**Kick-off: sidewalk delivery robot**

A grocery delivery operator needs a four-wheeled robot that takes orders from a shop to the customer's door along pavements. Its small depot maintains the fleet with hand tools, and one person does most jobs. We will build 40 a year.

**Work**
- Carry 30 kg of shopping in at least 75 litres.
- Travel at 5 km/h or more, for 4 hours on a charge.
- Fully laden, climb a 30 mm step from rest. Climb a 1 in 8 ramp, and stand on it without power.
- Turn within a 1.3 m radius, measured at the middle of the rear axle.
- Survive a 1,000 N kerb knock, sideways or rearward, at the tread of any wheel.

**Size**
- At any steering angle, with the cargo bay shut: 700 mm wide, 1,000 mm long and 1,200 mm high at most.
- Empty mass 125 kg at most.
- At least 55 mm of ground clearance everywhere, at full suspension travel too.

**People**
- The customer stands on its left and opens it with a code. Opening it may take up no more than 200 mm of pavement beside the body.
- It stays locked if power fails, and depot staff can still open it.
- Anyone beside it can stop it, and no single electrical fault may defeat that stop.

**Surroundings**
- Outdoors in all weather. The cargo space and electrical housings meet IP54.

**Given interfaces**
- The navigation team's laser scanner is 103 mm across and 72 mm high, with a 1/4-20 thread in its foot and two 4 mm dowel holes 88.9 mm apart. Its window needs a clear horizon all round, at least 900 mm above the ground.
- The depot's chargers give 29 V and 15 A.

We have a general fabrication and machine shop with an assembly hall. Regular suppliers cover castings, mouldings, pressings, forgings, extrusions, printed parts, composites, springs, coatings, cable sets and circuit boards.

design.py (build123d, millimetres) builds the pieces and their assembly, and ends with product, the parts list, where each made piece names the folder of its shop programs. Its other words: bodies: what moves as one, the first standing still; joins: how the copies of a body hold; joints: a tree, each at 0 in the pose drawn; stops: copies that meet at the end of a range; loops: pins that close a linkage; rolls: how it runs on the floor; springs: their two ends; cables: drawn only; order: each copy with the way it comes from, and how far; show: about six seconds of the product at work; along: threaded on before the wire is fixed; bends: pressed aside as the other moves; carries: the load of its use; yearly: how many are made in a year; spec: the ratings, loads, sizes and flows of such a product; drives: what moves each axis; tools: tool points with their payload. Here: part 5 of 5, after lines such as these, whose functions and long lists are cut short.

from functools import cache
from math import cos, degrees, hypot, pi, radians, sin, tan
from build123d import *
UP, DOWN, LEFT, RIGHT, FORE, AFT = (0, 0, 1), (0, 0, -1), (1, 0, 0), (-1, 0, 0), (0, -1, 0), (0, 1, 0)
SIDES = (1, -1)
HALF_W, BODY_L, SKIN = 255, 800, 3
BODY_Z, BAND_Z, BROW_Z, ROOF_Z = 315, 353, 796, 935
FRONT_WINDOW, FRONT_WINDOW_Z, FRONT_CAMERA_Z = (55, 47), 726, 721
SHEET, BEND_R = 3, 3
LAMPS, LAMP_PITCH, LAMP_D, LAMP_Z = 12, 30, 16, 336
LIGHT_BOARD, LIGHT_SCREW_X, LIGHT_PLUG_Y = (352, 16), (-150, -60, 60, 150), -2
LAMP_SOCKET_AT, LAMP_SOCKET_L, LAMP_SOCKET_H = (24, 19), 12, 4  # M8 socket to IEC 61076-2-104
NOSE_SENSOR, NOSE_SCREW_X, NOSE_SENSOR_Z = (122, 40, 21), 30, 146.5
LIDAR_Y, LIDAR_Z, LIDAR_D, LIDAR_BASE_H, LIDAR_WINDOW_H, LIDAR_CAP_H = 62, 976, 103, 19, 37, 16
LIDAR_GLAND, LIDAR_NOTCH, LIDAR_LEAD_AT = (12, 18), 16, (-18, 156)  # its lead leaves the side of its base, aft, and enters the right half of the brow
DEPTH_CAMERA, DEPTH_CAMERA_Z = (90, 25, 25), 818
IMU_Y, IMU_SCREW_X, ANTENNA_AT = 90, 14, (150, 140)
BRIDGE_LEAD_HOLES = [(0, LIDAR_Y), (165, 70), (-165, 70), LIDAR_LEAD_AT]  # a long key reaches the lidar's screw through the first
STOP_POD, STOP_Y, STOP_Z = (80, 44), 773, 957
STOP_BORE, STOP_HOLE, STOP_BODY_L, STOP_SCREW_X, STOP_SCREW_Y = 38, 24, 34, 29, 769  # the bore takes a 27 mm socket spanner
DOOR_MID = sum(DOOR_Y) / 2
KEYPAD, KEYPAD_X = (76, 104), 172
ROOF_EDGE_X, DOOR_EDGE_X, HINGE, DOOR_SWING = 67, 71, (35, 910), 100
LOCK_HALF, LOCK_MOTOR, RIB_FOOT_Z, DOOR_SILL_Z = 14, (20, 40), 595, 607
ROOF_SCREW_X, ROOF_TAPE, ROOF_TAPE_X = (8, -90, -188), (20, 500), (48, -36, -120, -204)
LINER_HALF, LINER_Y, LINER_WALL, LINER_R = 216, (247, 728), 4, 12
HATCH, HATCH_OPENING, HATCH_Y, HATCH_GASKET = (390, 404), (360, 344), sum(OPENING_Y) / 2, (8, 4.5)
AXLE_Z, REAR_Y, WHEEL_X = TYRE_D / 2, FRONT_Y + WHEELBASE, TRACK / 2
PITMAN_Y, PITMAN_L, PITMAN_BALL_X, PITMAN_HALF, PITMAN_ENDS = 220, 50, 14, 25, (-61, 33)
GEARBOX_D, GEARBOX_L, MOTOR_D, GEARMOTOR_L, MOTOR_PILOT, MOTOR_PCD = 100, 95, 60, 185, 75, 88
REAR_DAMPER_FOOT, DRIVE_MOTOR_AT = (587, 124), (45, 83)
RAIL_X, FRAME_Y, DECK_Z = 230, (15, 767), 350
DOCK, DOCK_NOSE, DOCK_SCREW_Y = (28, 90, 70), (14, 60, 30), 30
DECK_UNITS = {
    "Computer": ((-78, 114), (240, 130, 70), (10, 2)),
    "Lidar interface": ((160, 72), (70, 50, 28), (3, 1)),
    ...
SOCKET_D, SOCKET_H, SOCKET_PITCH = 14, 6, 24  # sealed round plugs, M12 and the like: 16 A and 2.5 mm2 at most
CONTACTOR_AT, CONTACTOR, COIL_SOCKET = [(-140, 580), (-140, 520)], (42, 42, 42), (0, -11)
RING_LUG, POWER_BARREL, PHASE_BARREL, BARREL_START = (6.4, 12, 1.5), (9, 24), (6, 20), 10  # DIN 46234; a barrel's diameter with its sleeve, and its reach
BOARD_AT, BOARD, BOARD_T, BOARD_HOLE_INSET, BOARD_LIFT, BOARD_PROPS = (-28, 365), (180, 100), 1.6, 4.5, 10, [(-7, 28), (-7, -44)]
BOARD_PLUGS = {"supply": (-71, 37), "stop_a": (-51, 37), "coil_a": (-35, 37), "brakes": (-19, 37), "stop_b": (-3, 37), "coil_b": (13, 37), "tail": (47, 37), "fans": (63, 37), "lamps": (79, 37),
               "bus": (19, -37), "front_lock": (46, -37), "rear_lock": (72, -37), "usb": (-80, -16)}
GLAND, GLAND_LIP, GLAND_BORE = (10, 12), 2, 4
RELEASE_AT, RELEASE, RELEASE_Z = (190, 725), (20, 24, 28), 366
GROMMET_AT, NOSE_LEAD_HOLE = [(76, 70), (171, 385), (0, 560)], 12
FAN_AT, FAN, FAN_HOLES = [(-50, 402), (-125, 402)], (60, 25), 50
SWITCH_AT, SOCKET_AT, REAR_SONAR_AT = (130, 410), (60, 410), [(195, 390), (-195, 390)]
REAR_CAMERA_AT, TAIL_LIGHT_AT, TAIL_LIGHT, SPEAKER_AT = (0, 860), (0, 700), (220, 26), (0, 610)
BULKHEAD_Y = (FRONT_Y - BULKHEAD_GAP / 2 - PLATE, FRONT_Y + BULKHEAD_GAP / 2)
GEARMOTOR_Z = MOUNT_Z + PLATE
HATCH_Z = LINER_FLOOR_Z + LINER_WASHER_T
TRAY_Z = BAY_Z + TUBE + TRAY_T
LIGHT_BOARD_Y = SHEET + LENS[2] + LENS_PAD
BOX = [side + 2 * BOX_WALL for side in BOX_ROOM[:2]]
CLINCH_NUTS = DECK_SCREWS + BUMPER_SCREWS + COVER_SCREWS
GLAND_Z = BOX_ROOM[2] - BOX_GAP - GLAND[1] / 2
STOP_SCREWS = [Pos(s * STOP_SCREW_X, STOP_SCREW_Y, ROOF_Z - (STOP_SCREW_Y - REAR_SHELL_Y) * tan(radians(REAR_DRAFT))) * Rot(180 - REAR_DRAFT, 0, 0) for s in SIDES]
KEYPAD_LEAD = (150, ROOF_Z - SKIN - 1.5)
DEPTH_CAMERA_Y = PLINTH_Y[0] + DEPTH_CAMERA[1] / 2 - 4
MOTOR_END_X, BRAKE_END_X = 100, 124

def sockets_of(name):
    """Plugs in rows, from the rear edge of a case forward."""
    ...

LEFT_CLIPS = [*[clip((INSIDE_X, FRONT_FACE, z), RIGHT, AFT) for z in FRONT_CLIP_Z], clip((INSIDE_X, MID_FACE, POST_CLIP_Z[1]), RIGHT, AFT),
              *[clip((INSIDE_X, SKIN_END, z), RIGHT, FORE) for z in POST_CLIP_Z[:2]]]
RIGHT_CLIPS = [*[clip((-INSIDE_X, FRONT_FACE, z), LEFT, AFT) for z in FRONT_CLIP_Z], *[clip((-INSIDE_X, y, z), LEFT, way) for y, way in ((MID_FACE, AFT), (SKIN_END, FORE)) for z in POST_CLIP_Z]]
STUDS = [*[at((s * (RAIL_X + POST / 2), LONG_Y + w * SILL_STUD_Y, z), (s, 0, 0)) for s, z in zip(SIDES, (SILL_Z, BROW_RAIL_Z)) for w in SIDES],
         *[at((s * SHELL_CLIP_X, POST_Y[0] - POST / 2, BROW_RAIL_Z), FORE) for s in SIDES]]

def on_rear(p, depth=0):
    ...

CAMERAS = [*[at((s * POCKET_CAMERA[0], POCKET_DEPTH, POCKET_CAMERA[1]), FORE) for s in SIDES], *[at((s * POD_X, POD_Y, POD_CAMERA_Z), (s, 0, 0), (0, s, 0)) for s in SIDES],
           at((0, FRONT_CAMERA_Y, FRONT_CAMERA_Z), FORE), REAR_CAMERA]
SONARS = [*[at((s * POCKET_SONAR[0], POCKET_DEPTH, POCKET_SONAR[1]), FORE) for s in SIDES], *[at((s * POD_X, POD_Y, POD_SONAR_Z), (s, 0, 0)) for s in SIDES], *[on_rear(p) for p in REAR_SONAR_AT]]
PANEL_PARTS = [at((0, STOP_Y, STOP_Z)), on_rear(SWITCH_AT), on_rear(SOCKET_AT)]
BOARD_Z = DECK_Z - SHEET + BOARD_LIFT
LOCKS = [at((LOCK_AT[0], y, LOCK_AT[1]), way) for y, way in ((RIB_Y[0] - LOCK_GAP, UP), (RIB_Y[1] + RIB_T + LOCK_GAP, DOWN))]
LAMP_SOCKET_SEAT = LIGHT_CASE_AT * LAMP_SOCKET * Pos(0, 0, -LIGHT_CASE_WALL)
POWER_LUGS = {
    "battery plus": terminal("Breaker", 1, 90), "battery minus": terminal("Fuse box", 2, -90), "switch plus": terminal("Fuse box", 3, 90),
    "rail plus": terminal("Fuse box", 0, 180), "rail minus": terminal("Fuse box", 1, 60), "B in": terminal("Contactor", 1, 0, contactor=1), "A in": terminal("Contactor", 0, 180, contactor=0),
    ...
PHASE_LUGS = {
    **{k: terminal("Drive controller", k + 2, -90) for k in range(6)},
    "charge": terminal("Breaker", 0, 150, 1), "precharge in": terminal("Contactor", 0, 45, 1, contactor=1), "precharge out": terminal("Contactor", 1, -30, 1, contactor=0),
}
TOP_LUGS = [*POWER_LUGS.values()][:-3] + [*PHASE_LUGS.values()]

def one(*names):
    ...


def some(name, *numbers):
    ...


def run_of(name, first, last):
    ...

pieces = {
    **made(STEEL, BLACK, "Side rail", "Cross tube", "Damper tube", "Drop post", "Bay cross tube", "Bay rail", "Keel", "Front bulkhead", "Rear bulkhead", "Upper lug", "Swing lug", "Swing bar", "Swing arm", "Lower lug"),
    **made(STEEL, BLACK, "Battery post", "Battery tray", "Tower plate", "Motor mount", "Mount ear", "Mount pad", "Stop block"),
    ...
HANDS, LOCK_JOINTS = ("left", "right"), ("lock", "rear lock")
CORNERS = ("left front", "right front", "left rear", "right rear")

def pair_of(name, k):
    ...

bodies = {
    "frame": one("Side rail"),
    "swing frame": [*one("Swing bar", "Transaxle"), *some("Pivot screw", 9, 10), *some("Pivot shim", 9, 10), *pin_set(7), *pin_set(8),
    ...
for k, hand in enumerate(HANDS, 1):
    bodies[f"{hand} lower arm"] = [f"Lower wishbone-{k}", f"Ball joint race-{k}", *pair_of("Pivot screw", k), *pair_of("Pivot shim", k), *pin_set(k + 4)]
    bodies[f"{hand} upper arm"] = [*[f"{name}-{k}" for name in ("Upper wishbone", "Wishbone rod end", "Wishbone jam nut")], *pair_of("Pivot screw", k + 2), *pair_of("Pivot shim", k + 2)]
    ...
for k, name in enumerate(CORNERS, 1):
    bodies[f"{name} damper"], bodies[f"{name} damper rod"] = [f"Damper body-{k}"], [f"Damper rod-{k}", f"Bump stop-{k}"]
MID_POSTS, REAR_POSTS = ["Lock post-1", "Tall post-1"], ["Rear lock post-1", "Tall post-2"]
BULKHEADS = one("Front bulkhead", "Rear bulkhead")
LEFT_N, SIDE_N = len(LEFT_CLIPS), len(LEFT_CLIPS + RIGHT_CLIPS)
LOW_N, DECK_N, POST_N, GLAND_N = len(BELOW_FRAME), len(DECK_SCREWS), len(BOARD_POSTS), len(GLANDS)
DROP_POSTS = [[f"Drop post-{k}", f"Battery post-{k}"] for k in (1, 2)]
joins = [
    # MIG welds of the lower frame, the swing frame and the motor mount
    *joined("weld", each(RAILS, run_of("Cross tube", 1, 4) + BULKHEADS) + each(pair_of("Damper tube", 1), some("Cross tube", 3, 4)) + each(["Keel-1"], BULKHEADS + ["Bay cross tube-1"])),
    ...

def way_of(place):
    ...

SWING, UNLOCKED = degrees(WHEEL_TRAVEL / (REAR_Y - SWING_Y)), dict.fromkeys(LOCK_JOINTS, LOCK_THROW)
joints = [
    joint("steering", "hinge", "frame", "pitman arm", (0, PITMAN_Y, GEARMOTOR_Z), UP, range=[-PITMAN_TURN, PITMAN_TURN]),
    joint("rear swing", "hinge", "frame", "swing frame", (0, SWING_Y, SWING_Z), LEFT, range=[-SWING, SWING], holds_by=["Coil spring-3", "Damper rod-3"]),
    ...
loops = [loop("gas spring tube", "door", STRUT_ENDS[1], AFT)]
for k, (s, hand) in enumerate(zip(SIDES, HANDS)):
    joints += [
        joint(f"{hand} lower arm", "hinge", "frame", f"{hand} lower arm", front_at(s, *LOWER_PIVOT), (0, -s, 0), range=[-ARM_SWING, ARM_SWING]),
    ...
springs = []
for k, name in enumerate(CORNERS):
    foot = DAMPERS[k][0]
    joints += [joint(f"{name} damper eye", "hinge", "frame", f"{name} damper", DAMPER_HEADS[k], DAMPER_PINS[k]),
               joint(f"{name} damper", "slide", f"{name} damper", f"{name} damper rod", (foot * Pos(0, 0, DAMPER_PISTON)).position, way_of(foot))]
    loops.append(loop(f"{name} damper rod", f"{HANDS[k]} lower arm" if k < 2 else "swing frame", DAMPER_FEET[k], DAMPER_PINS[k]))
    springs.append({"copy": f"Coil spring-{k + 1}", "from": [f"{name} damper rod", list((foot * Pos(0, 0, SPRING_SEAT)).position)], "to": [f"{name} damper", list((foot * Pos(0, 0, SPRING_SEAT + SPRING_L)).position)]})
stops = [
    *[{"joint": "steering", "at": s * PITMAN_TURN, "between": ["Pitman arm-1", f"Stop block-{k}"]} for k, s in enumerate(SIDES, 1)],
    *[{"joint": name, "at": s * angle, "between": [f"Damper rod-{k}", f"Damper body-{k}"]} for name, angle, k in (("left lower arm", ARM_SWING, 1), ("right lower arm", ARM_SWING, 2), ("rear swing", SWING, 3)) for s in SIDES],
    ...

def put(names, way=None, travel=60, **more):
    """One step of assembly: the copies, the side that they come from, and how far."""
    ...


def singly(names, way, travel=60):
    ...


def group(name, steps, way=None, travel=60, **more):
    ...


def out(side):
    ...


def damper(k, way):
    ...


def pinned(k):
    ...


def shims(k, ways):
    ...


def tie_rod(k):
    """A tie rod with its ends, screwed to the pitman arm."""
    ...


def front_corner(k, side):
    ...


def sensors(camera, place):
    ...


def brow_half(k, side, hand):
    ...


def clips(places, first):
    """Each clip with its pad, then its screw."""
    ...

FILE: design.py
def studs(k):
    return [put(pair_of(name, k), way_of(STUDS[2 * k - 1]), 15) for name in ("Stud grommet", "Ball stud")]


INTO_BAY, PAST_KEEL = [[0, 0, 250], [500, 0, 0]], [[0, 0, -57], [80, 0, 0], [0, 0, -280]]
order = [
    *group("lower frame", [
        put("Cross tube-1"), put(run_of("Upper lug", 1, 4) + pair_of("Tower plate", 1), DOWN, 30), put(BULKHEADS + run_of("Cross tube", 2, 4), UP, 260), put("Side rail-1", LEFT), put("Side rail-2", RIGHT),
        *[step for k in (1, 2) for step in group(f"damper tube {k}", [put(f"Damper tube-{k}"), put(pair_of("Upper lug", k + 2), DOWN, 30)], DOWN)],
        put(pair_of("Mount pad", 1), AFT, 20), put(DROP_POSTS[0] + DROP_POSTS[1], DOWN), put("Battery tray-1", DOWN, 80), put(pair_of("Bay cross tube", 1), DOWN), put(pair_of("Bay rail", 1), DOWN),
        put("Keel-1", DOWN), put(pair_of("Swing lug", 1), AFT, 40)]),
    put(run_of("Body rivet nut", 1, 6), UP, 20), put(run_of("Rivet nut", 1, LOW_N), DOWN, 20), put(some("Rivet nut", LOW_N + 1, LOW_N + 2), RIGHT, 20),
    put("Battery dock-1", UP, 200), put(pair_of("Battery screw", 2), DOWN, 20),
    put(some("Pivot bush", 1, 3, 5, 7), AFT, 15), put(some("Pivot bush", 2, 4, 6, 8), FORE, 15), put("Pivot bush-9", RIGHT, 15), put("Pivot bush-10", LEFT, 15),
    *front_corner(1, 1), *front_corner(2, -1),
    *damper(3, DOWN), *damper(4, DOWN),
    *group("rear axle", [
        *group("swing frame", [put("Swing bar-1"), put(pair_of("Swing arm", 1), AFT), put(run_of("Lower lug", 1, 4), UP)]), put(pair_of("Saddle", 1), UP, 30),
        put(["Transaxle-1", *pair_of("Drive motor", 1), *pair_of("Parking brake", 1), *pair_of("Half shaft", 1)], UP, 100), put(pair_of("Saddle cap", 1), UP, 130),
        put(run_of("Saddle bolt", 1, 4), UP, 105), put(run_of("Saddle nut", 1, 4), DOWN, 20), *shims(5, (LEFT, RIGHT)),
        *[step for k, s in enumerate(SIDES, 1) for step in (put(f"Axle key-{k}", AFT, 15), *singly([f"Rear hub-{k}", f"Axle washer-{k + 2}", f"Axle nut-{k + 2}"], out(s), 75))]], DOWN, 220),
    put("Pivot screw-9", LEFT, 30), put("Pivot screw-10", RIGHT, 30), *pinned(7), *pinned(8),
    put("Nose sensor-1", FORE), put(pair_of("Nose sensor screw", 1), FORE),
    *group("deck", [
        put("Deck-1"), put(run_of("Clinch nut", 1, len(CLINCH_NUTS)), DOWN, 10), put(run_of("Board standoff", 1, POST_N), DOWN, 15), put(run_of("Grommet", 1, 3), UP, 15),
        put([*one(*DECK_UNITS, "Control board", "Release pull"), *pair_of("Contactor", 1)], UP), put(run_of("Deck screw", 1, DECK_N) + run_of("Board screw", 1, POST_N), UP, 15),
        *group("board box", [put("Board box-1"), put("Cover gasket-1", DOWN, 10)], UP)], UP, 120),
    *group("bumper", [put("Bumper-1"), put("Light lens-1", AFT, 50), put("Light board-1", AFT, 40), put(run_of("Board screw", POST_N + 1, POST_N + 4), AFT, 12),
                      # the socket's pigtail is plugged into the board, and the lamp is tried, before the case is glued on
                      *group("light case", [put("Light case-1"), put("Lamp socket-1", path=[[0, 0, LAMP_SOCKET_L + 0.5], [0, -40, 0]]), put("Lamp socket nut-1", DOWN, 15)], AFT, 30)], FORE, 180),
    put(some("Deck screw", DECK_N + 1, DECK_N + 2), UP, 15),
    # the heavy leads go on while nothing stands over their terminals
    put(run_of("Power lug", 1, len(POWER_LUGS)), UP, 20), put(run_of("Phase lug", 1, len(PHASE_LUGS)), UP, 20), put(run_of("Terminal screw", 1, len(TOP_LUGS)), UP, 20),
    *group("upper frame", [
        put("Base rail-1"), put(["Front post-1", MID_POSTS[0], REAR_POSTS[0]], UP), put("Brow rail-1", LEFT), *group("sill", [put("Sill rail-1"), put("Strut bracket-1", RIGHT)], RIGHT),
        put([*pair_of("Brow cross rail", 1), *pair_of("Top cross rail", 1), *run_of("Cross rail", 1, 3)], RIGHT), put(pair_of("Liner rail", 1), DOWN),
        put([MID_POSTS[1], REAR_POSTS[1]], RIGHT), put(["Brow rail-2", "Sill rail-2"], RIGHT), put("Front post-2", RIGHT), put("Base rail-2", DOWN)], UP, 120),
    *[put(run_of("Body bolt", k, k + 2), path=[[0, 0, 40], [60 * s, 0, 0]]) for k, s in zip((1, 4), SIDES)],
    put(run_of("Rivet nut", LOW_N + 3, LOW_N + 6), UP, 20), *[put(some("Rivet nut", LOW_N + k, LOW_N + k + 1), RIGHT, 20) for k in (7, 9)],
    put("Hinge bush-1", AFT, 25), put("Hinge bush-2", FORE, 25), put(run_of("Rear standoff", 1, 4), AFT, 20), put(run_of("Standoff screw", 1, 4), FORE, 35),
    # the rest of the harness is laid and plugged in here, while the deck lies open
    put(run_of("Cover grommet", 1, GLAND_N), UP, 20), *group("board cover", [put("Board cover-1"), put("Cover gasket-2", DOWN, 10)], UP, 560), put(run_of("Cover screw", 1, 4), UP, 65),
    *clips(LEFT_CLIPS, 1), *studs(1), put("Left skin-1", LEFT, 120), put(pair_of("Skirt sleeve", 1), DOWN, 10), put(pair_of("Belly screw", 1), DOWN, 20),
    put(run_of("Liner shim", 1, 4), UP, 20), put("Cargo liner-1", UP, 480),
    *group("roof tray", [put("Roof tray-1"), put(run_of("Roof clinch nut", 1, 3), AFT, 10), put(run_of("Roof clinch nut", 4, 6), FORE, 10), put(run_of("Rim hanger", 1, 3), UP, 15), put(run_of("Rim seal", 1, 3), DOWN, 15)], UP),
    put(run_of("Roof screw", 1, 3), FORE, 35), put(run_of("Roof screw", 4, 6), AFT, 35), *[put(run_of(name, 1, 3), path=[[0, 0, -40], [300, 0, 0]]) for name in ("Rim washer", "Rim screw")],
    *[put(f"{name}-{k}", path=INTO_BAY) for name in ("Liner sleeve", "Liner washer") for k in range(1, 5)],
    *group("floor hatch", [put("Floor hatch-1"), put("Hatch gasket-1", DOWN, 10)], path=INTO_BAY), *[put(name, path=INTO_BAY) for name in run_of("Liner screw", 1, 4)],
    *group("door", [
        put("Door skin-1"), *group("door frame", [put("Door sill-1"), put("Hinge rib-1", FORE, 20), put("Hinge rib-2", AFT, 20)], (-1, 0, -1), 30),
        put([*pair_of("Lining rib", 1), "Door seal-1"], (-1, 0, -1), 30), put("Door handle-1", LEFT, 30), put("Keypad surround-1", (1, 0, 1), 20), put("Keypad-1", UP, 25),
        put(pair_of("Lining rail", 1), (-1, 0, -1), 35), put("Door lining-1", (-1, 0, -1), 30), put(one("Gas spring tube", "Gas spring rod"), AFT, 20), put("Gas spring pin-2", AFT, 30)], path=[[30, 0, 0], [0, 0, 400]]),
    put("Hinge pin-1", FORE, 40), put("Hinge pin-2", AFT, 40), put("Gas spring pin-1", FORE, 30),
    put(one("Lock case", "Lock bolt"), FORE, 40), put(["Lock case-2", "Lock bolt-2"], AFT, 40), *[put(pair_of("Lock screw", k), path=[[-45, 0, 0], [0, y, 0]]) for k, y in ((1, -220), (2, 60))],
    *clips(RIGHT_CLIPS, LEFT_N + 1), *studs(2), put(run_of("Roof tape", 1, len(ROOF_TAPE_X)), UP, 10), put("Right skin-1", path=[[-10, 0, 10], [-340, 0, 0]]),
    *group("brow", [
        put("Sensor bridge-1"), put(run_of("Bridge grommet", 1, 4), UP, 15), put(one("Inertial unit", "Satellite antenna"), UP, 20), put(some("Board screw", POST_N + 5, POST_N + 6), UP, 12),
        *brow_half(1, 1, "Left"), *brow_half(2, -1, "Right"), put(run_of("Brow screw", 1, 6), DOWN, 16), put("Lidar grommet-1", UP, 15),
        *group("mast", [
            put("Pedestal-1"), put(run_of("Brow insert", 7, 10), DOWN, 12), put(run_of("Brow insert", 11, 13), UP, 12), put("Depth camera-1", FORE, 30), put("Depth camera screw-1", DOWN, 30),
            *group("cup", [put("Lidar cup-1"), put(pair_of("Lidar dowel", 1), UP, 25)], UP, 40), put(run_of("Brow screw", 11, 13), UP, 30)], UP, 160),
        put(run_of("Brow screw", 7, 10), DOWN, 16), put(one("Lidar base", "Lidar window", "Lidar cap", "Lidar rotor"), UP, 20), put("Lidar screw-1", DOWN, 200)], UP, 200),
    put(run_of("Brow bolt", 1, 4), DOWN, 35),
    # the brow's leads are plugged in through the open front
    *[put(some(name, SIDE_N + 1, SIDE_N + 2), FORE, 40) for name in ("Skin clip", "Bond pad")], put(pair_of("Shell foot screw", 1), DOWN, 16), *studs(3),
    *group("front shell", [put("Front shell-1"), put("Front bezel-1", AFT, 30), *sensors(5, CAMERAS[4])], FORE),
    *group("rear shell", [
        put("Rear shell-1"), *group("stop pod", [put("Stop pod-1"), put(some("Brow insert", 14, 15), way_of(STOP_SCREWS[0]), 12), put("Stop button-1", UP, 40), put("Panel nut-1", DOWN, 40)], UP, 40),
        put(pair_of("Stop pod screw", 1), way_of(STOP_SCREWS[0]), 15),
        put([*one("Main switch", "Charge socket", "Socket cap", "Tail light"), *some("Ultrasonic sensor", 5, 6)], AFT, 50), put([*some("Panel nut", 2, 3), *pair_of("Fan", 1), "Speaker-1"], FORE, 50),
        put(run_of("Fan screw", 1, 8), AFT, 16), *sensors(6, CAMERAS[5])], AFT, 80),
    put(run_of("Rear shell screw", 1, 4), AFT, 16),
    # the steering goes in from below, beside the keel; it comes out the same way once the skid plate, the battery and the pitman arm are off
    *group("steering unit", [*group("motor mount", [put("Motor mount-1"), put(pair_of("Mount ear", 1), UP, 20), put(pair_of("Stop block", 1), DOWN, 20)]),
                             put(one("Steering gearmotor", "Steering shaft"), UP, 60), put(run_of("Gearmotor screw", 1, 4), DOWN, 30)], path=PAST_KEEL),
    *[put(pair_of("Mount screw", k), path=[[0, 26, 0], [40 * s, 0, 0], [0, 0, -200]]) for k, s in enumerate(SIDES, 1)],
    *group("pitman arm", [put("Pitman arm-1"), put("Pitman dowel-1", UP, 15), *tie_rod(1), *tie_rod(2)], path=[[0, 0, -25], [420, 0, 0]]), put(run_of("Pitman screw", 1, 4), DOWN, 35),
    put(some("Tie rod screw", 2, 4), DOWN, 35),
    put("Battery-1", RIGHT, 420), put(pair_of("Battery screw", 1), RIGHT, 20),
    *group("battery hatch", [put("Battery hatch-1"), put(pair_of("Hatch tongue", 1), LEFT, 20)], path=[[0, 0, -25], [-80, 0, 0]]), put(pair_of("Skirt sleeve", 2), DOWN, 10), put(pair_of("Belly screw", 2), DOWN, 20),
    put("Skid plate-1", DOWN, 40), put(pair_of("Belly screw", 3), DOWN, 20),
    *[step for k, s in enumerate(SIDES * 2, 1) for step in (put([f"Rim-{k}", f"Tyre-{k}"], out(s), 100), put(run_of("Wheel screw", 4 * k - 3, 4 * k), out(s), 50))],
]


def lead(d, colour, *corners):
    """A cable along straight runs, with bends of three and a half diameters. A corner is a point of the frame, or a body and a point."""
    stations = [(c[0], Vector(c[1])) if isinstance(c[0], str) else ("frame", Vector(c)) for c in corners]
    legs = [b[1] - a[1] for a, b in zip(stations, stations[1:])]
    through = [(*stations[0], legs[0])]
    for (body, point), before, after in zip(stations[1:], legs, legs[1:]):
        reach = 3.5 * d * tan(radians(before.get_angle(after)) / 2)
        through += [(body, point - before.normalized() * reach, before), (body, point + after.normalized() * reach, after)]
    through.append((*stations[-1], legs[-1]))
    return {"d": d, "finish": f"{colour} rubber", "through": [[body, list(point), list(way.normalized())] for body, point, way in through]}


def socket(name, k):
    ((x, y), size, _), (u, v) = DECK_UNITS[name], sockets_of(name)[k]
    return x + u, y + v, DECK_Z + size[2] + SOCKET_H


def coil(contactor):
    return CONTACTOR_AT[contactor][0] + COIL_SOCKET[0], CONTACTOR_AT[contactor][1] + COIL_SOCKET[1], DECK_Z + CONTACTOR[2] + SOCKET_H


def from_lug(name, *runs):
    """The end of a lug's barrel, and corners straight on from it."""
    place, (d, reach) = (POWER_LUGS[name], POWER_BARREL) if name in POWER_LUGS else (PHASE_LUGS[name], PHASE_BARREL)
    return [tuple((place * Pos(reach + run, 0, d / 3)).position) for run in (0, *runs)]


def to_lug(name, *runs):
    return from_lug(name, *runs)[::-1]


def plug(name):
    return BOARD_AT[0] + BOARD_PLUGS[name][0], BOARD_AT[1] + BOARD_PLUGS[name][1], BOARD_Z + BOARD_T


def into(end, z):
    """The last two corners of a lead that runs at height z to an upright plug."""
    return (*end[:2], z), end


def jumper(d, colour, start, end, z, *between):
    return lead(d, colour, start, (*start[:2], z), *[(*p, z) for p in between], *into(end, z))


def behind(place, depth):
    return tuple((place * Pos(0, 0, -depth)).position)


def drop(start, hole, offset, z):
    """From a sensor level to a hole, and down through it."""
    x, y = hole[0] + offset[0], hole[1] + offset[1]
    return start, (x, y, start[2]), (x, y, z)


def on(body, *points):
    return [(body, p) for p in points]


def from_board(name, colour, *corners):
    """From a plug up, and out through the wall of the board's box."""
    (x, y, z), way, level = plug(name), 1 if BOARD_PLUGS[name][1] > 0 else -1, DECK_Z + GLAND_Z
    return lead(GLAND_BORE, colour, (x, y, z), (x, y, level), (x, BOARD_AT[1] + way * (BOX[1] / 2 + 19), level), *corners)


def climbing(name, z):
    """The corner at which a lead from the box's rear wall has risen to z."""
    return plug(name)[0], BOARD_AT[1] + BOX[1] / 2 + 19 + 0.8 * (z - DECK_Z - GLAND_Z), z


def turning_back(name, z):
    """The corner at which a lead that rises straight up outside the box's wall turns level again."""
    return plug(name)[0], BOARD_AT[1] + (BOX[1] / 2 + 19) * (1 if BOARD_PLUGS[name][1] > 0 else -1), z


def to_computer(k, z):
    """Forward under the liner, up in front of it, and over the cross rail to a plug."""
    x, y, _ = end = socket("Computer", k)
    return (x, LINER_Y[0] + 40, z), (x, LINER_Y[0] - 25, z), (x, LINER_Y[0] - 25, OVER_RAIL_Z), *into(end, OVER_RAIL_Z)


def from_axle(offset, z, *points):
    """From the rear axle forward to the swing pivot, and up through the deck."""
    x, y = AXLE_HOLE[0] + offset[0], AXLE_HOLE[1] + offset[1]
    return *on("swing frame", *points), (x, y, points[-1][2]), (x, y, z)


def from_motor(side, k, z):
    """Lead k of a drive motor, three phases and then the encoder, down into a slack loop and up through its place in the grommet."""
    x, top, angle = side * (MOTOR_LEAD_X + k * MOTOR_LEAD_PITCH), MOTOR_Z + 56, radians(67.5 - 45 * k)
    return from_axle((side * 9 * cos(angle), 9 * sin(angle)), z, (x, MOTOR_Y - 14, top), (x, 606, top), (x, 606, 170 - 7 * k))


def to_lock(k, depth):
    """Up beside a lock, and into its inner face."""
    return [tuple((LOCKS[k] * Pos(-LOCK_HALF - reach, -depth, 0)).position) for reach in (20, 0)]


def under(corners, z):
    """The corner at height z below the first of these."""
    return (*corners[0][:2], z), *corners


def from_dock(side, z):
    x, y = DOCK_HOLE[0], DOCK_HOLE[1] + 6 * side
    return (x, y, TRAY_Z + DOCK[2]), (x, y, z)


def from_rear(start, x, z):
    """From the rear shell forward, and down behind the liner."""
    return start, (x, REAR_LEAD_Y, start[2]), (x, REAR_LEAD_Y, z)


def to_stop(name, side, x, z):
    """Aft under the liner, and up behind it to one channel of the stop button."""
    return from_board(name, "yellow", climbing(name, z), (x, STOP_Y - 60, z), (x, STOP_Y, z), (x, STOP_Y, 820), (5 * side, STOP_Y, 890), (5 * side, STOP_Y, STOP_Z - STOP_BODY_L))


def from_fan(k, side):
    """Forward from an upper corner of a fan."""
    x, z = FAN_AT[k]
    return [(x + 18 * side, y, z + 27) for y in (BODY_L - SKIN - FAN[1], 742)]


def at_brake(side, rise):
    """A point on the front of a brake."""
    return side * (MOTOR_END_X + BRAKE_END_X) / 2, MOTOR_Y - (40**2 - rise**2) ** 0.5, MOTOR_Z + rise


MOTOR_Y, MOTOR_Z, MOTOR_LEAD_X, MOTOR_LEAD_PITCH = REAR_Y + DRIVE_MOTOR_AT[0], AXLE_Z + DRIVE_MOTOR_AT[1], MOTOR_END_X - 46, 8
POWER_Z, PHASE_Z, OVER_LUG_Z = (from_lug(name)[0][2] for name in ("battery plus", 0, "charge"))
REAR_LEAD_Y, BROW_LEAD_Z, OVER_RAIL_Z = 738, 750, 495
NOSE_HOLE, DOCK_HOLE, AXLE_HOLE = GROMMET_AT
SWITCH_BACK, SOCKET_BACK, MAST_HOLE = behind(PANEL_PARTS[1], 42), behind(PANEL_PARTS[2], 30), BRIDGE_LEAD_HOLES[0]
LAMP_LEAD_Z, LIDAR_LEAD_Z, KEYPAD_LEAD_Y = LAMP_Z + LIGHT_PLUG_Y, LIDAR_Z + LIDAR_BASE_H / 2, LINER_Y[0] - 5
LAMP_PLUG, PIGTAIL = behind(LAMP_SOCKET_SEAT, -LAMP_SOCKET_L), behind(LAMP_SOCKET_SEAT, LAMP_SOCKET_H)

# Supply rails
#   25.6 V, 60 A: battery - dock - breaker - main switch - fuse box, 10 mm2 on M6 screw terminals. The switch's leads part at a 100 A plug, so that the rear shell comes off.
#   Charging, 15 A: charge socket - fused diode - breaker, ahead of the main switch, 2.5 mm2. The diode keeps the socket's contacts dead.
#   25.6 V drive rail, fused at 60 A, 10 mm2 on M6 screw terminals: fuse box - contactor B - contactor A - drive controller, which draws 42 A at most; from its power socket, by a fuse of 15 A, the steering driver (8 A peak).
#     B closes first, and charges the drivers through the 22 ohm resistor across A (1.2 A); A follows half a second later.
#   19 V, 8 A: computer converter - computer, which feeds the cameras, the ultrasonic sensors and the other small sensors through their leads.
#   12 V, 10 A: sensor converter - second bus of the fuse box - control board (5 A), router (2 A) and lidar interface (2 A), each by a fuse of its own.
#   5 V and 3.3 V, 0.5 A: made on the control board.
# Drivers and inputs
#   Each drive motor: three phases of 4 mm2 (17 A, 35 A peak) to screw terminals of the drive controller, and its encoder by a lead of its own to a socket. The controller also reads the charge socket's inhibit contact.
#   Steering motor and its multi-turn encoder: the steering driver. Both drivers take their commands by CAN from the control board.
#   Stop button: each channel has its own lead and fuse, feeds the coil of one contactor, and is read by the control board, as is that contactor's mirror contact.
#     The board arms only after it has seen both channels agree and both contactors open; a reset by its watchdog opens them.
#   Brakes: held off by 12 V from channel A and a switch of the control board, never by the drive rail. So they fall with the button, whatever the rolling motors feed back.
#   Each lock: an H-bridge of the control board, held to 1 A, drives its bolt out and back; the board reads its door and bolt switches.
#   Lamps, tail light, fans: switched outputs of the control board. Each output has a resetting fuse. The board hangs on the computer by USB.
#   Computer: six cameras by GMSL; lidar interface and router by Ethernet; depth camera, keypad and the speaker's amplifier by USB; ultrasonic and kerb sensors by CAN; inertial unit and antenna by serial ports.
# A lead of several cores is drawn as one, without its plugs and the ties that hold it to the frame every 150 mm
cables = [
    # battery, charging and drive rail
    lead(7, "red", *from_dock(-1, POWER_Z), *to_lug("battery plus")),
    lead(7, "black", *from_dock(1, POWER_Z), *to_lug("battery minus", 40)),
    lead(7, "red", (SWITCH_BACK[0] - 5, SWITCH_BACK[1], 414), (125, 730, 414), (127, 690, 434), (127, 430, 434), *to_lug("breaker out", 26)),
    lead(7, "red", (SWITCH_BACK[0] + 5, SWITCH_BACK[1], 412), (135, 735, 412), *to_lug("switch plus", 80)),
    lead(5, "black", SOCKET_BACK, (SOCKET_AT[0], 740, SOCKET_AT[1]), (104, 690, 436), (104, 500, 436), *into(socket("Charge diode", 1), 436)),
    lead(4, "red", *from_lug("charge", 14), *into(socket("Charge diode", 0), OVER_LUG_Z)),
    jumper(4, "black", socket("Charge diode", 2), socket("Fuse box", 6), 413),
    lead(7, "red", *from_lug("rail plus"), *to_lug("B in")),
    lead(7, "red", *from_lug("B out", 26), *to_lug("A in", 26)),
    lead(7, "red", *from_lug("A out", 14), *to_lug("drive plus", 14)),
    lead(7, "black", *from_lug("rail minus", 22), *to_lug("drive minus", 14)),
    lead(4, "red", *from_lug("precharge in", 8), (-76, 548, OVER_LUG_Z), *into(socket("Precharge resistor", 1), OVER_LUG_Z)),
    lead(4, "red", *from_lug("precharge out", 10), *into(socket("Precharge resistor", 0), OVER_LUG_Z)),
    jumper(6, "black", socket("Drive controller", 0), socket("Steering fuse", 1), 428),
    jumper(6, "black", socket("Steering fuse", 0), socket("Steering driver", 0), 410, (-197, 400)),
    # motors and brakes
    *[lead(5, "orange", *from_motor(s, k, PHASE_Z), *to_lug(3 + k if s > 0 else 2 - k, 22 - 2 * k)) for s in SIDES for k in range(3)],
    *[lead(4, "grey", *from_motor(s, 3, 428), *into(socket("Drive controller", k), 428)) for s, k in zip(SIDES, (3, 2))],
    lead(4, "black", *on("swing frame", at_brake(-1, 10), *[(at_brake(s, 10)[0], 642, MOTOR_Z + 10) for s in SIDES[::-1]], at_brake(1, 10))),
    from_board("brakes", "black", climbing("brakes", 410), (plug("brakes")[0], AXLE_HOLE[1], 410), *reversed(from_axle((0, 0), 410, at_brake(1, -10), (at_brake(1, 0)[0], 600, MOTOR_Z - 10), (95, 570, 135)))),
    jumper(6, "orange", (0, PITMAN_Y, GEARMOTOR_Z + GEARMOTOR_L), socket("Steering driver", 3), 426),
    from_board("bus", "violet", (-40, 282, 402), *into(socket("Steering driver", 2), 402)),
    jumper(4, "violet", socket("Steering driver", 1), socket("Drive controller", 1), 436, (-185, 380), (-185, 620)),
    lead(3, "white", (SOCKET_BACK[0] - 6, SOCKET_BACK[1], SOCKET_AT[1] + 4), (SOCKET_AT[0] - 6, 745, SOCKET_AT[1] + 4), *into(socket("Drive controller", 4), SOCKET_AT[1] + 4)),
    # stop circuit
    to_stop("stop_a", -1, -95, 444),
    to_stop("stop_b", 1, -40, 444),
    from_board("coil_a", "yellow", climbing("coil_a", 420), *into(coil(0), 420)),
    from_board("coil_b", "yellow", climbing("coil_b", 428), (-25, 505, 428), *into(coil(1), 428)),
    # low rails
    jumper(5, "black", socket("Fuse box", 2), socket("Sensor converter", 0), 416),
    jumper(5, "black", socket("Fuse box", 3), socket("Sensor converter", 1), 416),
    jumper(5, "black", socket("Fuse box", 0), socket("Computer converter", 1), 419),
    lead(4, "black", *reversed(into(socket("Computer converter", 0), 443)), (-125, 695, 443), (-60, 640, 456), *to_computer(8, 456)),
    from_board("supply", "black", (plug("supply")[0], 490, 400), (60, 490, 400), (92, 520, 414), *into(socket("Fuse box", 4), 414)),
    jumper(3, "black", socket("Fuse box", 5), socket("Router", 1), 420, (100, 440)),
    jumper(3, "black", socket("Fuse box", 7), socket("Lidar interface", 2), 410, (198, 400)),
    # computer and body
    lead(5, "blue", *reversed(into(socket("Router", 0), 441)), *to_computer(9, 441)[1:]),
    jumper(5, "blue", socket("Computer", 19), socket("Lidar interface", 0), 480),
    from_board("usb", "grey", (plug("usb")[0], 289, 440), *to_computer(3, 440)[1:]),
    from_board("lamps", "black", turning_back("lamps", 420), (NOSE_HOLE[0] + 5, 300, 420), *[(NOSE_HOLE[0] + 5, NOSE_HOLE[1] - 4, z) for z in (420, 304)],
               (50, NOSE_HOLE[1] - 4, 304), (LAMP_PLUG[0], 62, 265), *into(LAMP_PLUG, 265)),  # plugged in before the bumper is pushed home
    *[lead(1.2, colour, *[(x, PIGTAIL[1] - s, z) for x, z in ((PIGTAIL[0], PIGTAIL[2]), (PIGTAIL[0], 340), (12, 340), (s, LAMP_LEAD_Z))], (s, LIGHT_BOARD_Y + BOARD_T, LAMP_LEAD_Z))
      for s, colour in zip(SIDES, ("black", "red"))],
    from_board("front_lock", "black", turning_back("front_lock", 433), (150, 192, 433), *under(to_lock(0, 40), 433)),
    from_board("rear_lock", "black", turning_back("rear_lock", 427), (208, 310, 427), (208, 750, 427), *under(to_lock(1, 40), 427)),
    # two Bowden cables free the door without power, by a key behind the rear shell
    lead(4, "red", (RELEASE_AT[0], RELEASE_AT[1] - RELEASE[1] / 2, RELEASE_Z), (RELEASE_AT[0], 700, RELEASE_Z), (213, 665, RELEASE_Z), (213, 172, RELEASE_Z), (213, 172, 480), *under(to_lock(0, 30), 560)),
    lead(4, "red", *reversed(into((*RELEASE_AT, DECK_Z + RELEASE[2]), 420)), *under(to_lock(1, 30), 420)),
    from_board("tail", "black", climbing("tail", 436), (18, 500, 436), *reversed(from_rear(behind(on_rear(TAIL_LIGHT_AT), 0), 12, 440))),
    from_board("fans", "black", climbing("fans", 414), (30, 520, 414), (30, 560, 446), (-5, 690, 446), *reversed(from_fan(0, 1))),
    lead(3, "black", *from_fan(1, 1), *reversed(from_fan(0, -1))),
    # sensors
    *[lead(3, "black", *from_rear(behind(place, depth), x, 463), *to_computer(k, 463)) for place, depth, x, k in ((CAMERAS[5], 14, 0, 6), (on_rear(SPEAKER_AT), SKIN + 20, -12, 5))],
    *[lead(3, "black", behind(place, 20), (x, REAR_LEAD_Y, z), (x, 700, 443), (x * 0.6, 640, 443), (x * 0.5, 600, 463), *to_computer(k, 463)) for place, (x, z), k in zip(SONARS[4:], REAR_SONAR_AT, (7, 4))],
    lead(4, "black", (0, BULKHEAD_Y[0], NOSE_SENSOR_Z), (0, NOSE_HOLE[1], NOSE_SENSOR_Z), (0, NOSE_HOLE[1], 290), (NOSE_HOLE[0] - 5, NOSE_HOLE[1] + 6, 296), (NOSE_HOLE[0] - 5, NOSE_HOLE[1] + 6, 500), *into(socket("Computer", 18), 500)),

    lead(3, "black", behind(CAMERAS[4], 14), (0, 40, FRONT_CAMERA_Z), (-30, 60, FRONT_CAMERA_Z), *into(socket("Computer", 14), FRONT_CAMERA_Z)),
    lead(6, "black", *drop((0, LIDAR_Y + LIDAR_D / 2 + LIDAR_GLAND[1], LIDAR_LEAD_Z), LIDAR_LEAD_AT, (0, 0), 670), *into(socket("Lidar interface", 1), 670)),
    lead(3, "black", *drop((0, DEPTH_CAMERA_Y + DEPTH_CAMERA[1] / 2, DEPTH_CAMERA_Z + 14), MAST_HOLE, (0, -6), 700), *into(socket("Computer", 15), 700)),
    lead(3, "black", (0, IMU_Y, BROW_Z + 14), *drop((0, IMU_Y, BROW_Z + 28), MAST_HOLE, (0, 6), 690), *into(socket("Computer", 16), 690)),
    lead(3, "black", (*ANTENNA_AT, BROW_Z + 15), *drop((*ANTENNA_AT, BROW_Z + 30), BRIDGE_LEAD_HOLES[1], (0, 6), 680), *into(socket("Computer", 17), 680)),
    *[lead(3, "black", *drop(behind(place, depth), BRIDGE_LEAD_HOLES[1 + k], (s * dx, dy), BROW_LEAD_Z - 5 * n), *into(socket("Computer", plugs[n]), BROW_LEAD_Z - 5 * n))
      for k, (s, plugs) in enumerate(zip(SIDES, ((11, 12, 12, 13), (10, 0, 0, 1))))  # the ultrasonic sensors of each side share a plug
      for n, (place, depth, dx, dy) in enumerate(((CAMERAS[k + 2], 14, -4, 2), (SONARS[k], 20, -3, -4), (SONARS[k + 2], 20, 4, 2), (CAMERAS[k], 14, 4, -4)))],
    lead(3, "black", *on("door", (KEYPAD_LEAD[0], DOOR_MID - KEYPAD[1] / 2 + 5.5, KEYPAD_LEAD[1]), (KEYPAD_LEAD[0], KEYPAD_LEAD_Y, KEYPAD_LEAD[1]), (92, KEYPAD_LEAD_Y, 922), (80, KEYPAD_LEAD_Y, 875),
                         (44, KEYPAD_LEAD_Y, 862), (38, KEYPAD_LEAD_Y, 905)), (-5, KEYPAD_LEAD_Y, 905), (-5, KEYPAD_LEAD_Y, 728), *into(socket("Computer", 2), 728)),
]

WHEEL_SPEED = 720  # degrees a second: 6.1 km/h
product = {
    "name": "Four-wheeled outdoor sidewalk delivery robot",
    "yearly": 40,
    "pieces": pieces,
    "bodies": bodies,
    "joins": joins,
    "joints": joints,
    "loops": loops,
    "stops": stops,
    "springs": springs,
    "bends": [[f"Bump stop-{k}", f"Damper body-{k}"] for k in range(1, 5)],
    "drives": [
        *[{"joint": f"{hand} rear wheel", "by": ["Transaxle-1", f"Half shaft-{k}"], "rated": 23, "peak": 47, "speed": WHEEL_SPEED, "brake": True} for k, hand in enumerate(HANDS, 1)],
        {"joint": "steering", "by": ["Steering gearmotor-1", "Steering shaft-1"], "rated": 43, "peak": 70, "speed": 110},
        *[{"joint": name, "by": [f"Lock case-{k}", f"Lock bolt-{k}"], "rated": 45, "peak": 90, "speed": 20} for k, name in enumerate(LOCK_JOINTS, 1)],
        {"joint": "lidar", "by": ["Lidar base-1", "Lidar rotor-1"], "rated": 0.01, "peak": 0.03, "speed": 3600},
    ],
    "rolls": {"along": list(FORE), "wheels": [[f"{name} wheel", f"Tyre-{k}"] for k, name in enumerate(CORNERS, 1)]},
    "tools": [{"on": "Floor hatch-1", "at": [0, HATCH_Y, HATCH_Z + SHEET], "payload_kg": 30}],
    "carries": [{"on": ["Floor hatch-1"], "newtons": 300}],
    "cables": cables,
    "order": order,
    "show": [
        {"light": True, "seconds": 0.3},
        {"move": {"roll": 500, "lidar": 720}, "seconds": 1.2},
        {"move": {"steering": 44, "roll": 700, "lidar": 1080}, "seconds": 1},
        {"move": {"steering": -44, "roll": 900, "lidar": 1620}, "seconds": 1.2},
        {"move": {"steering": 0, "left lower arm": 8, "right lower arm": 8, "roll": 1050, "lidar": 1980}, "seconds": 0.7},
        {"move": {"left lower arm": 0, "right lower arm": 0, "rear swing": 5, "roll": 1200, "lidar": 2340}, "seconds": 0.6},
        {"move": {"rear swing": 0, **UNLOCKED}, "seconds": 0.5},
        {"move": {"door": DOOR_SWING}, "seconds": 1.4},
    ],
    # IP54 holds for the cargo bay and the housings of the electrics; the body round them lets rain in at its gaps and drains
    "spec": {"grams": 110000, "volts": 25.6, "watts": 200, "run_hours": 4, "ip": 54, "use": "vehicle, outdoor"},
}
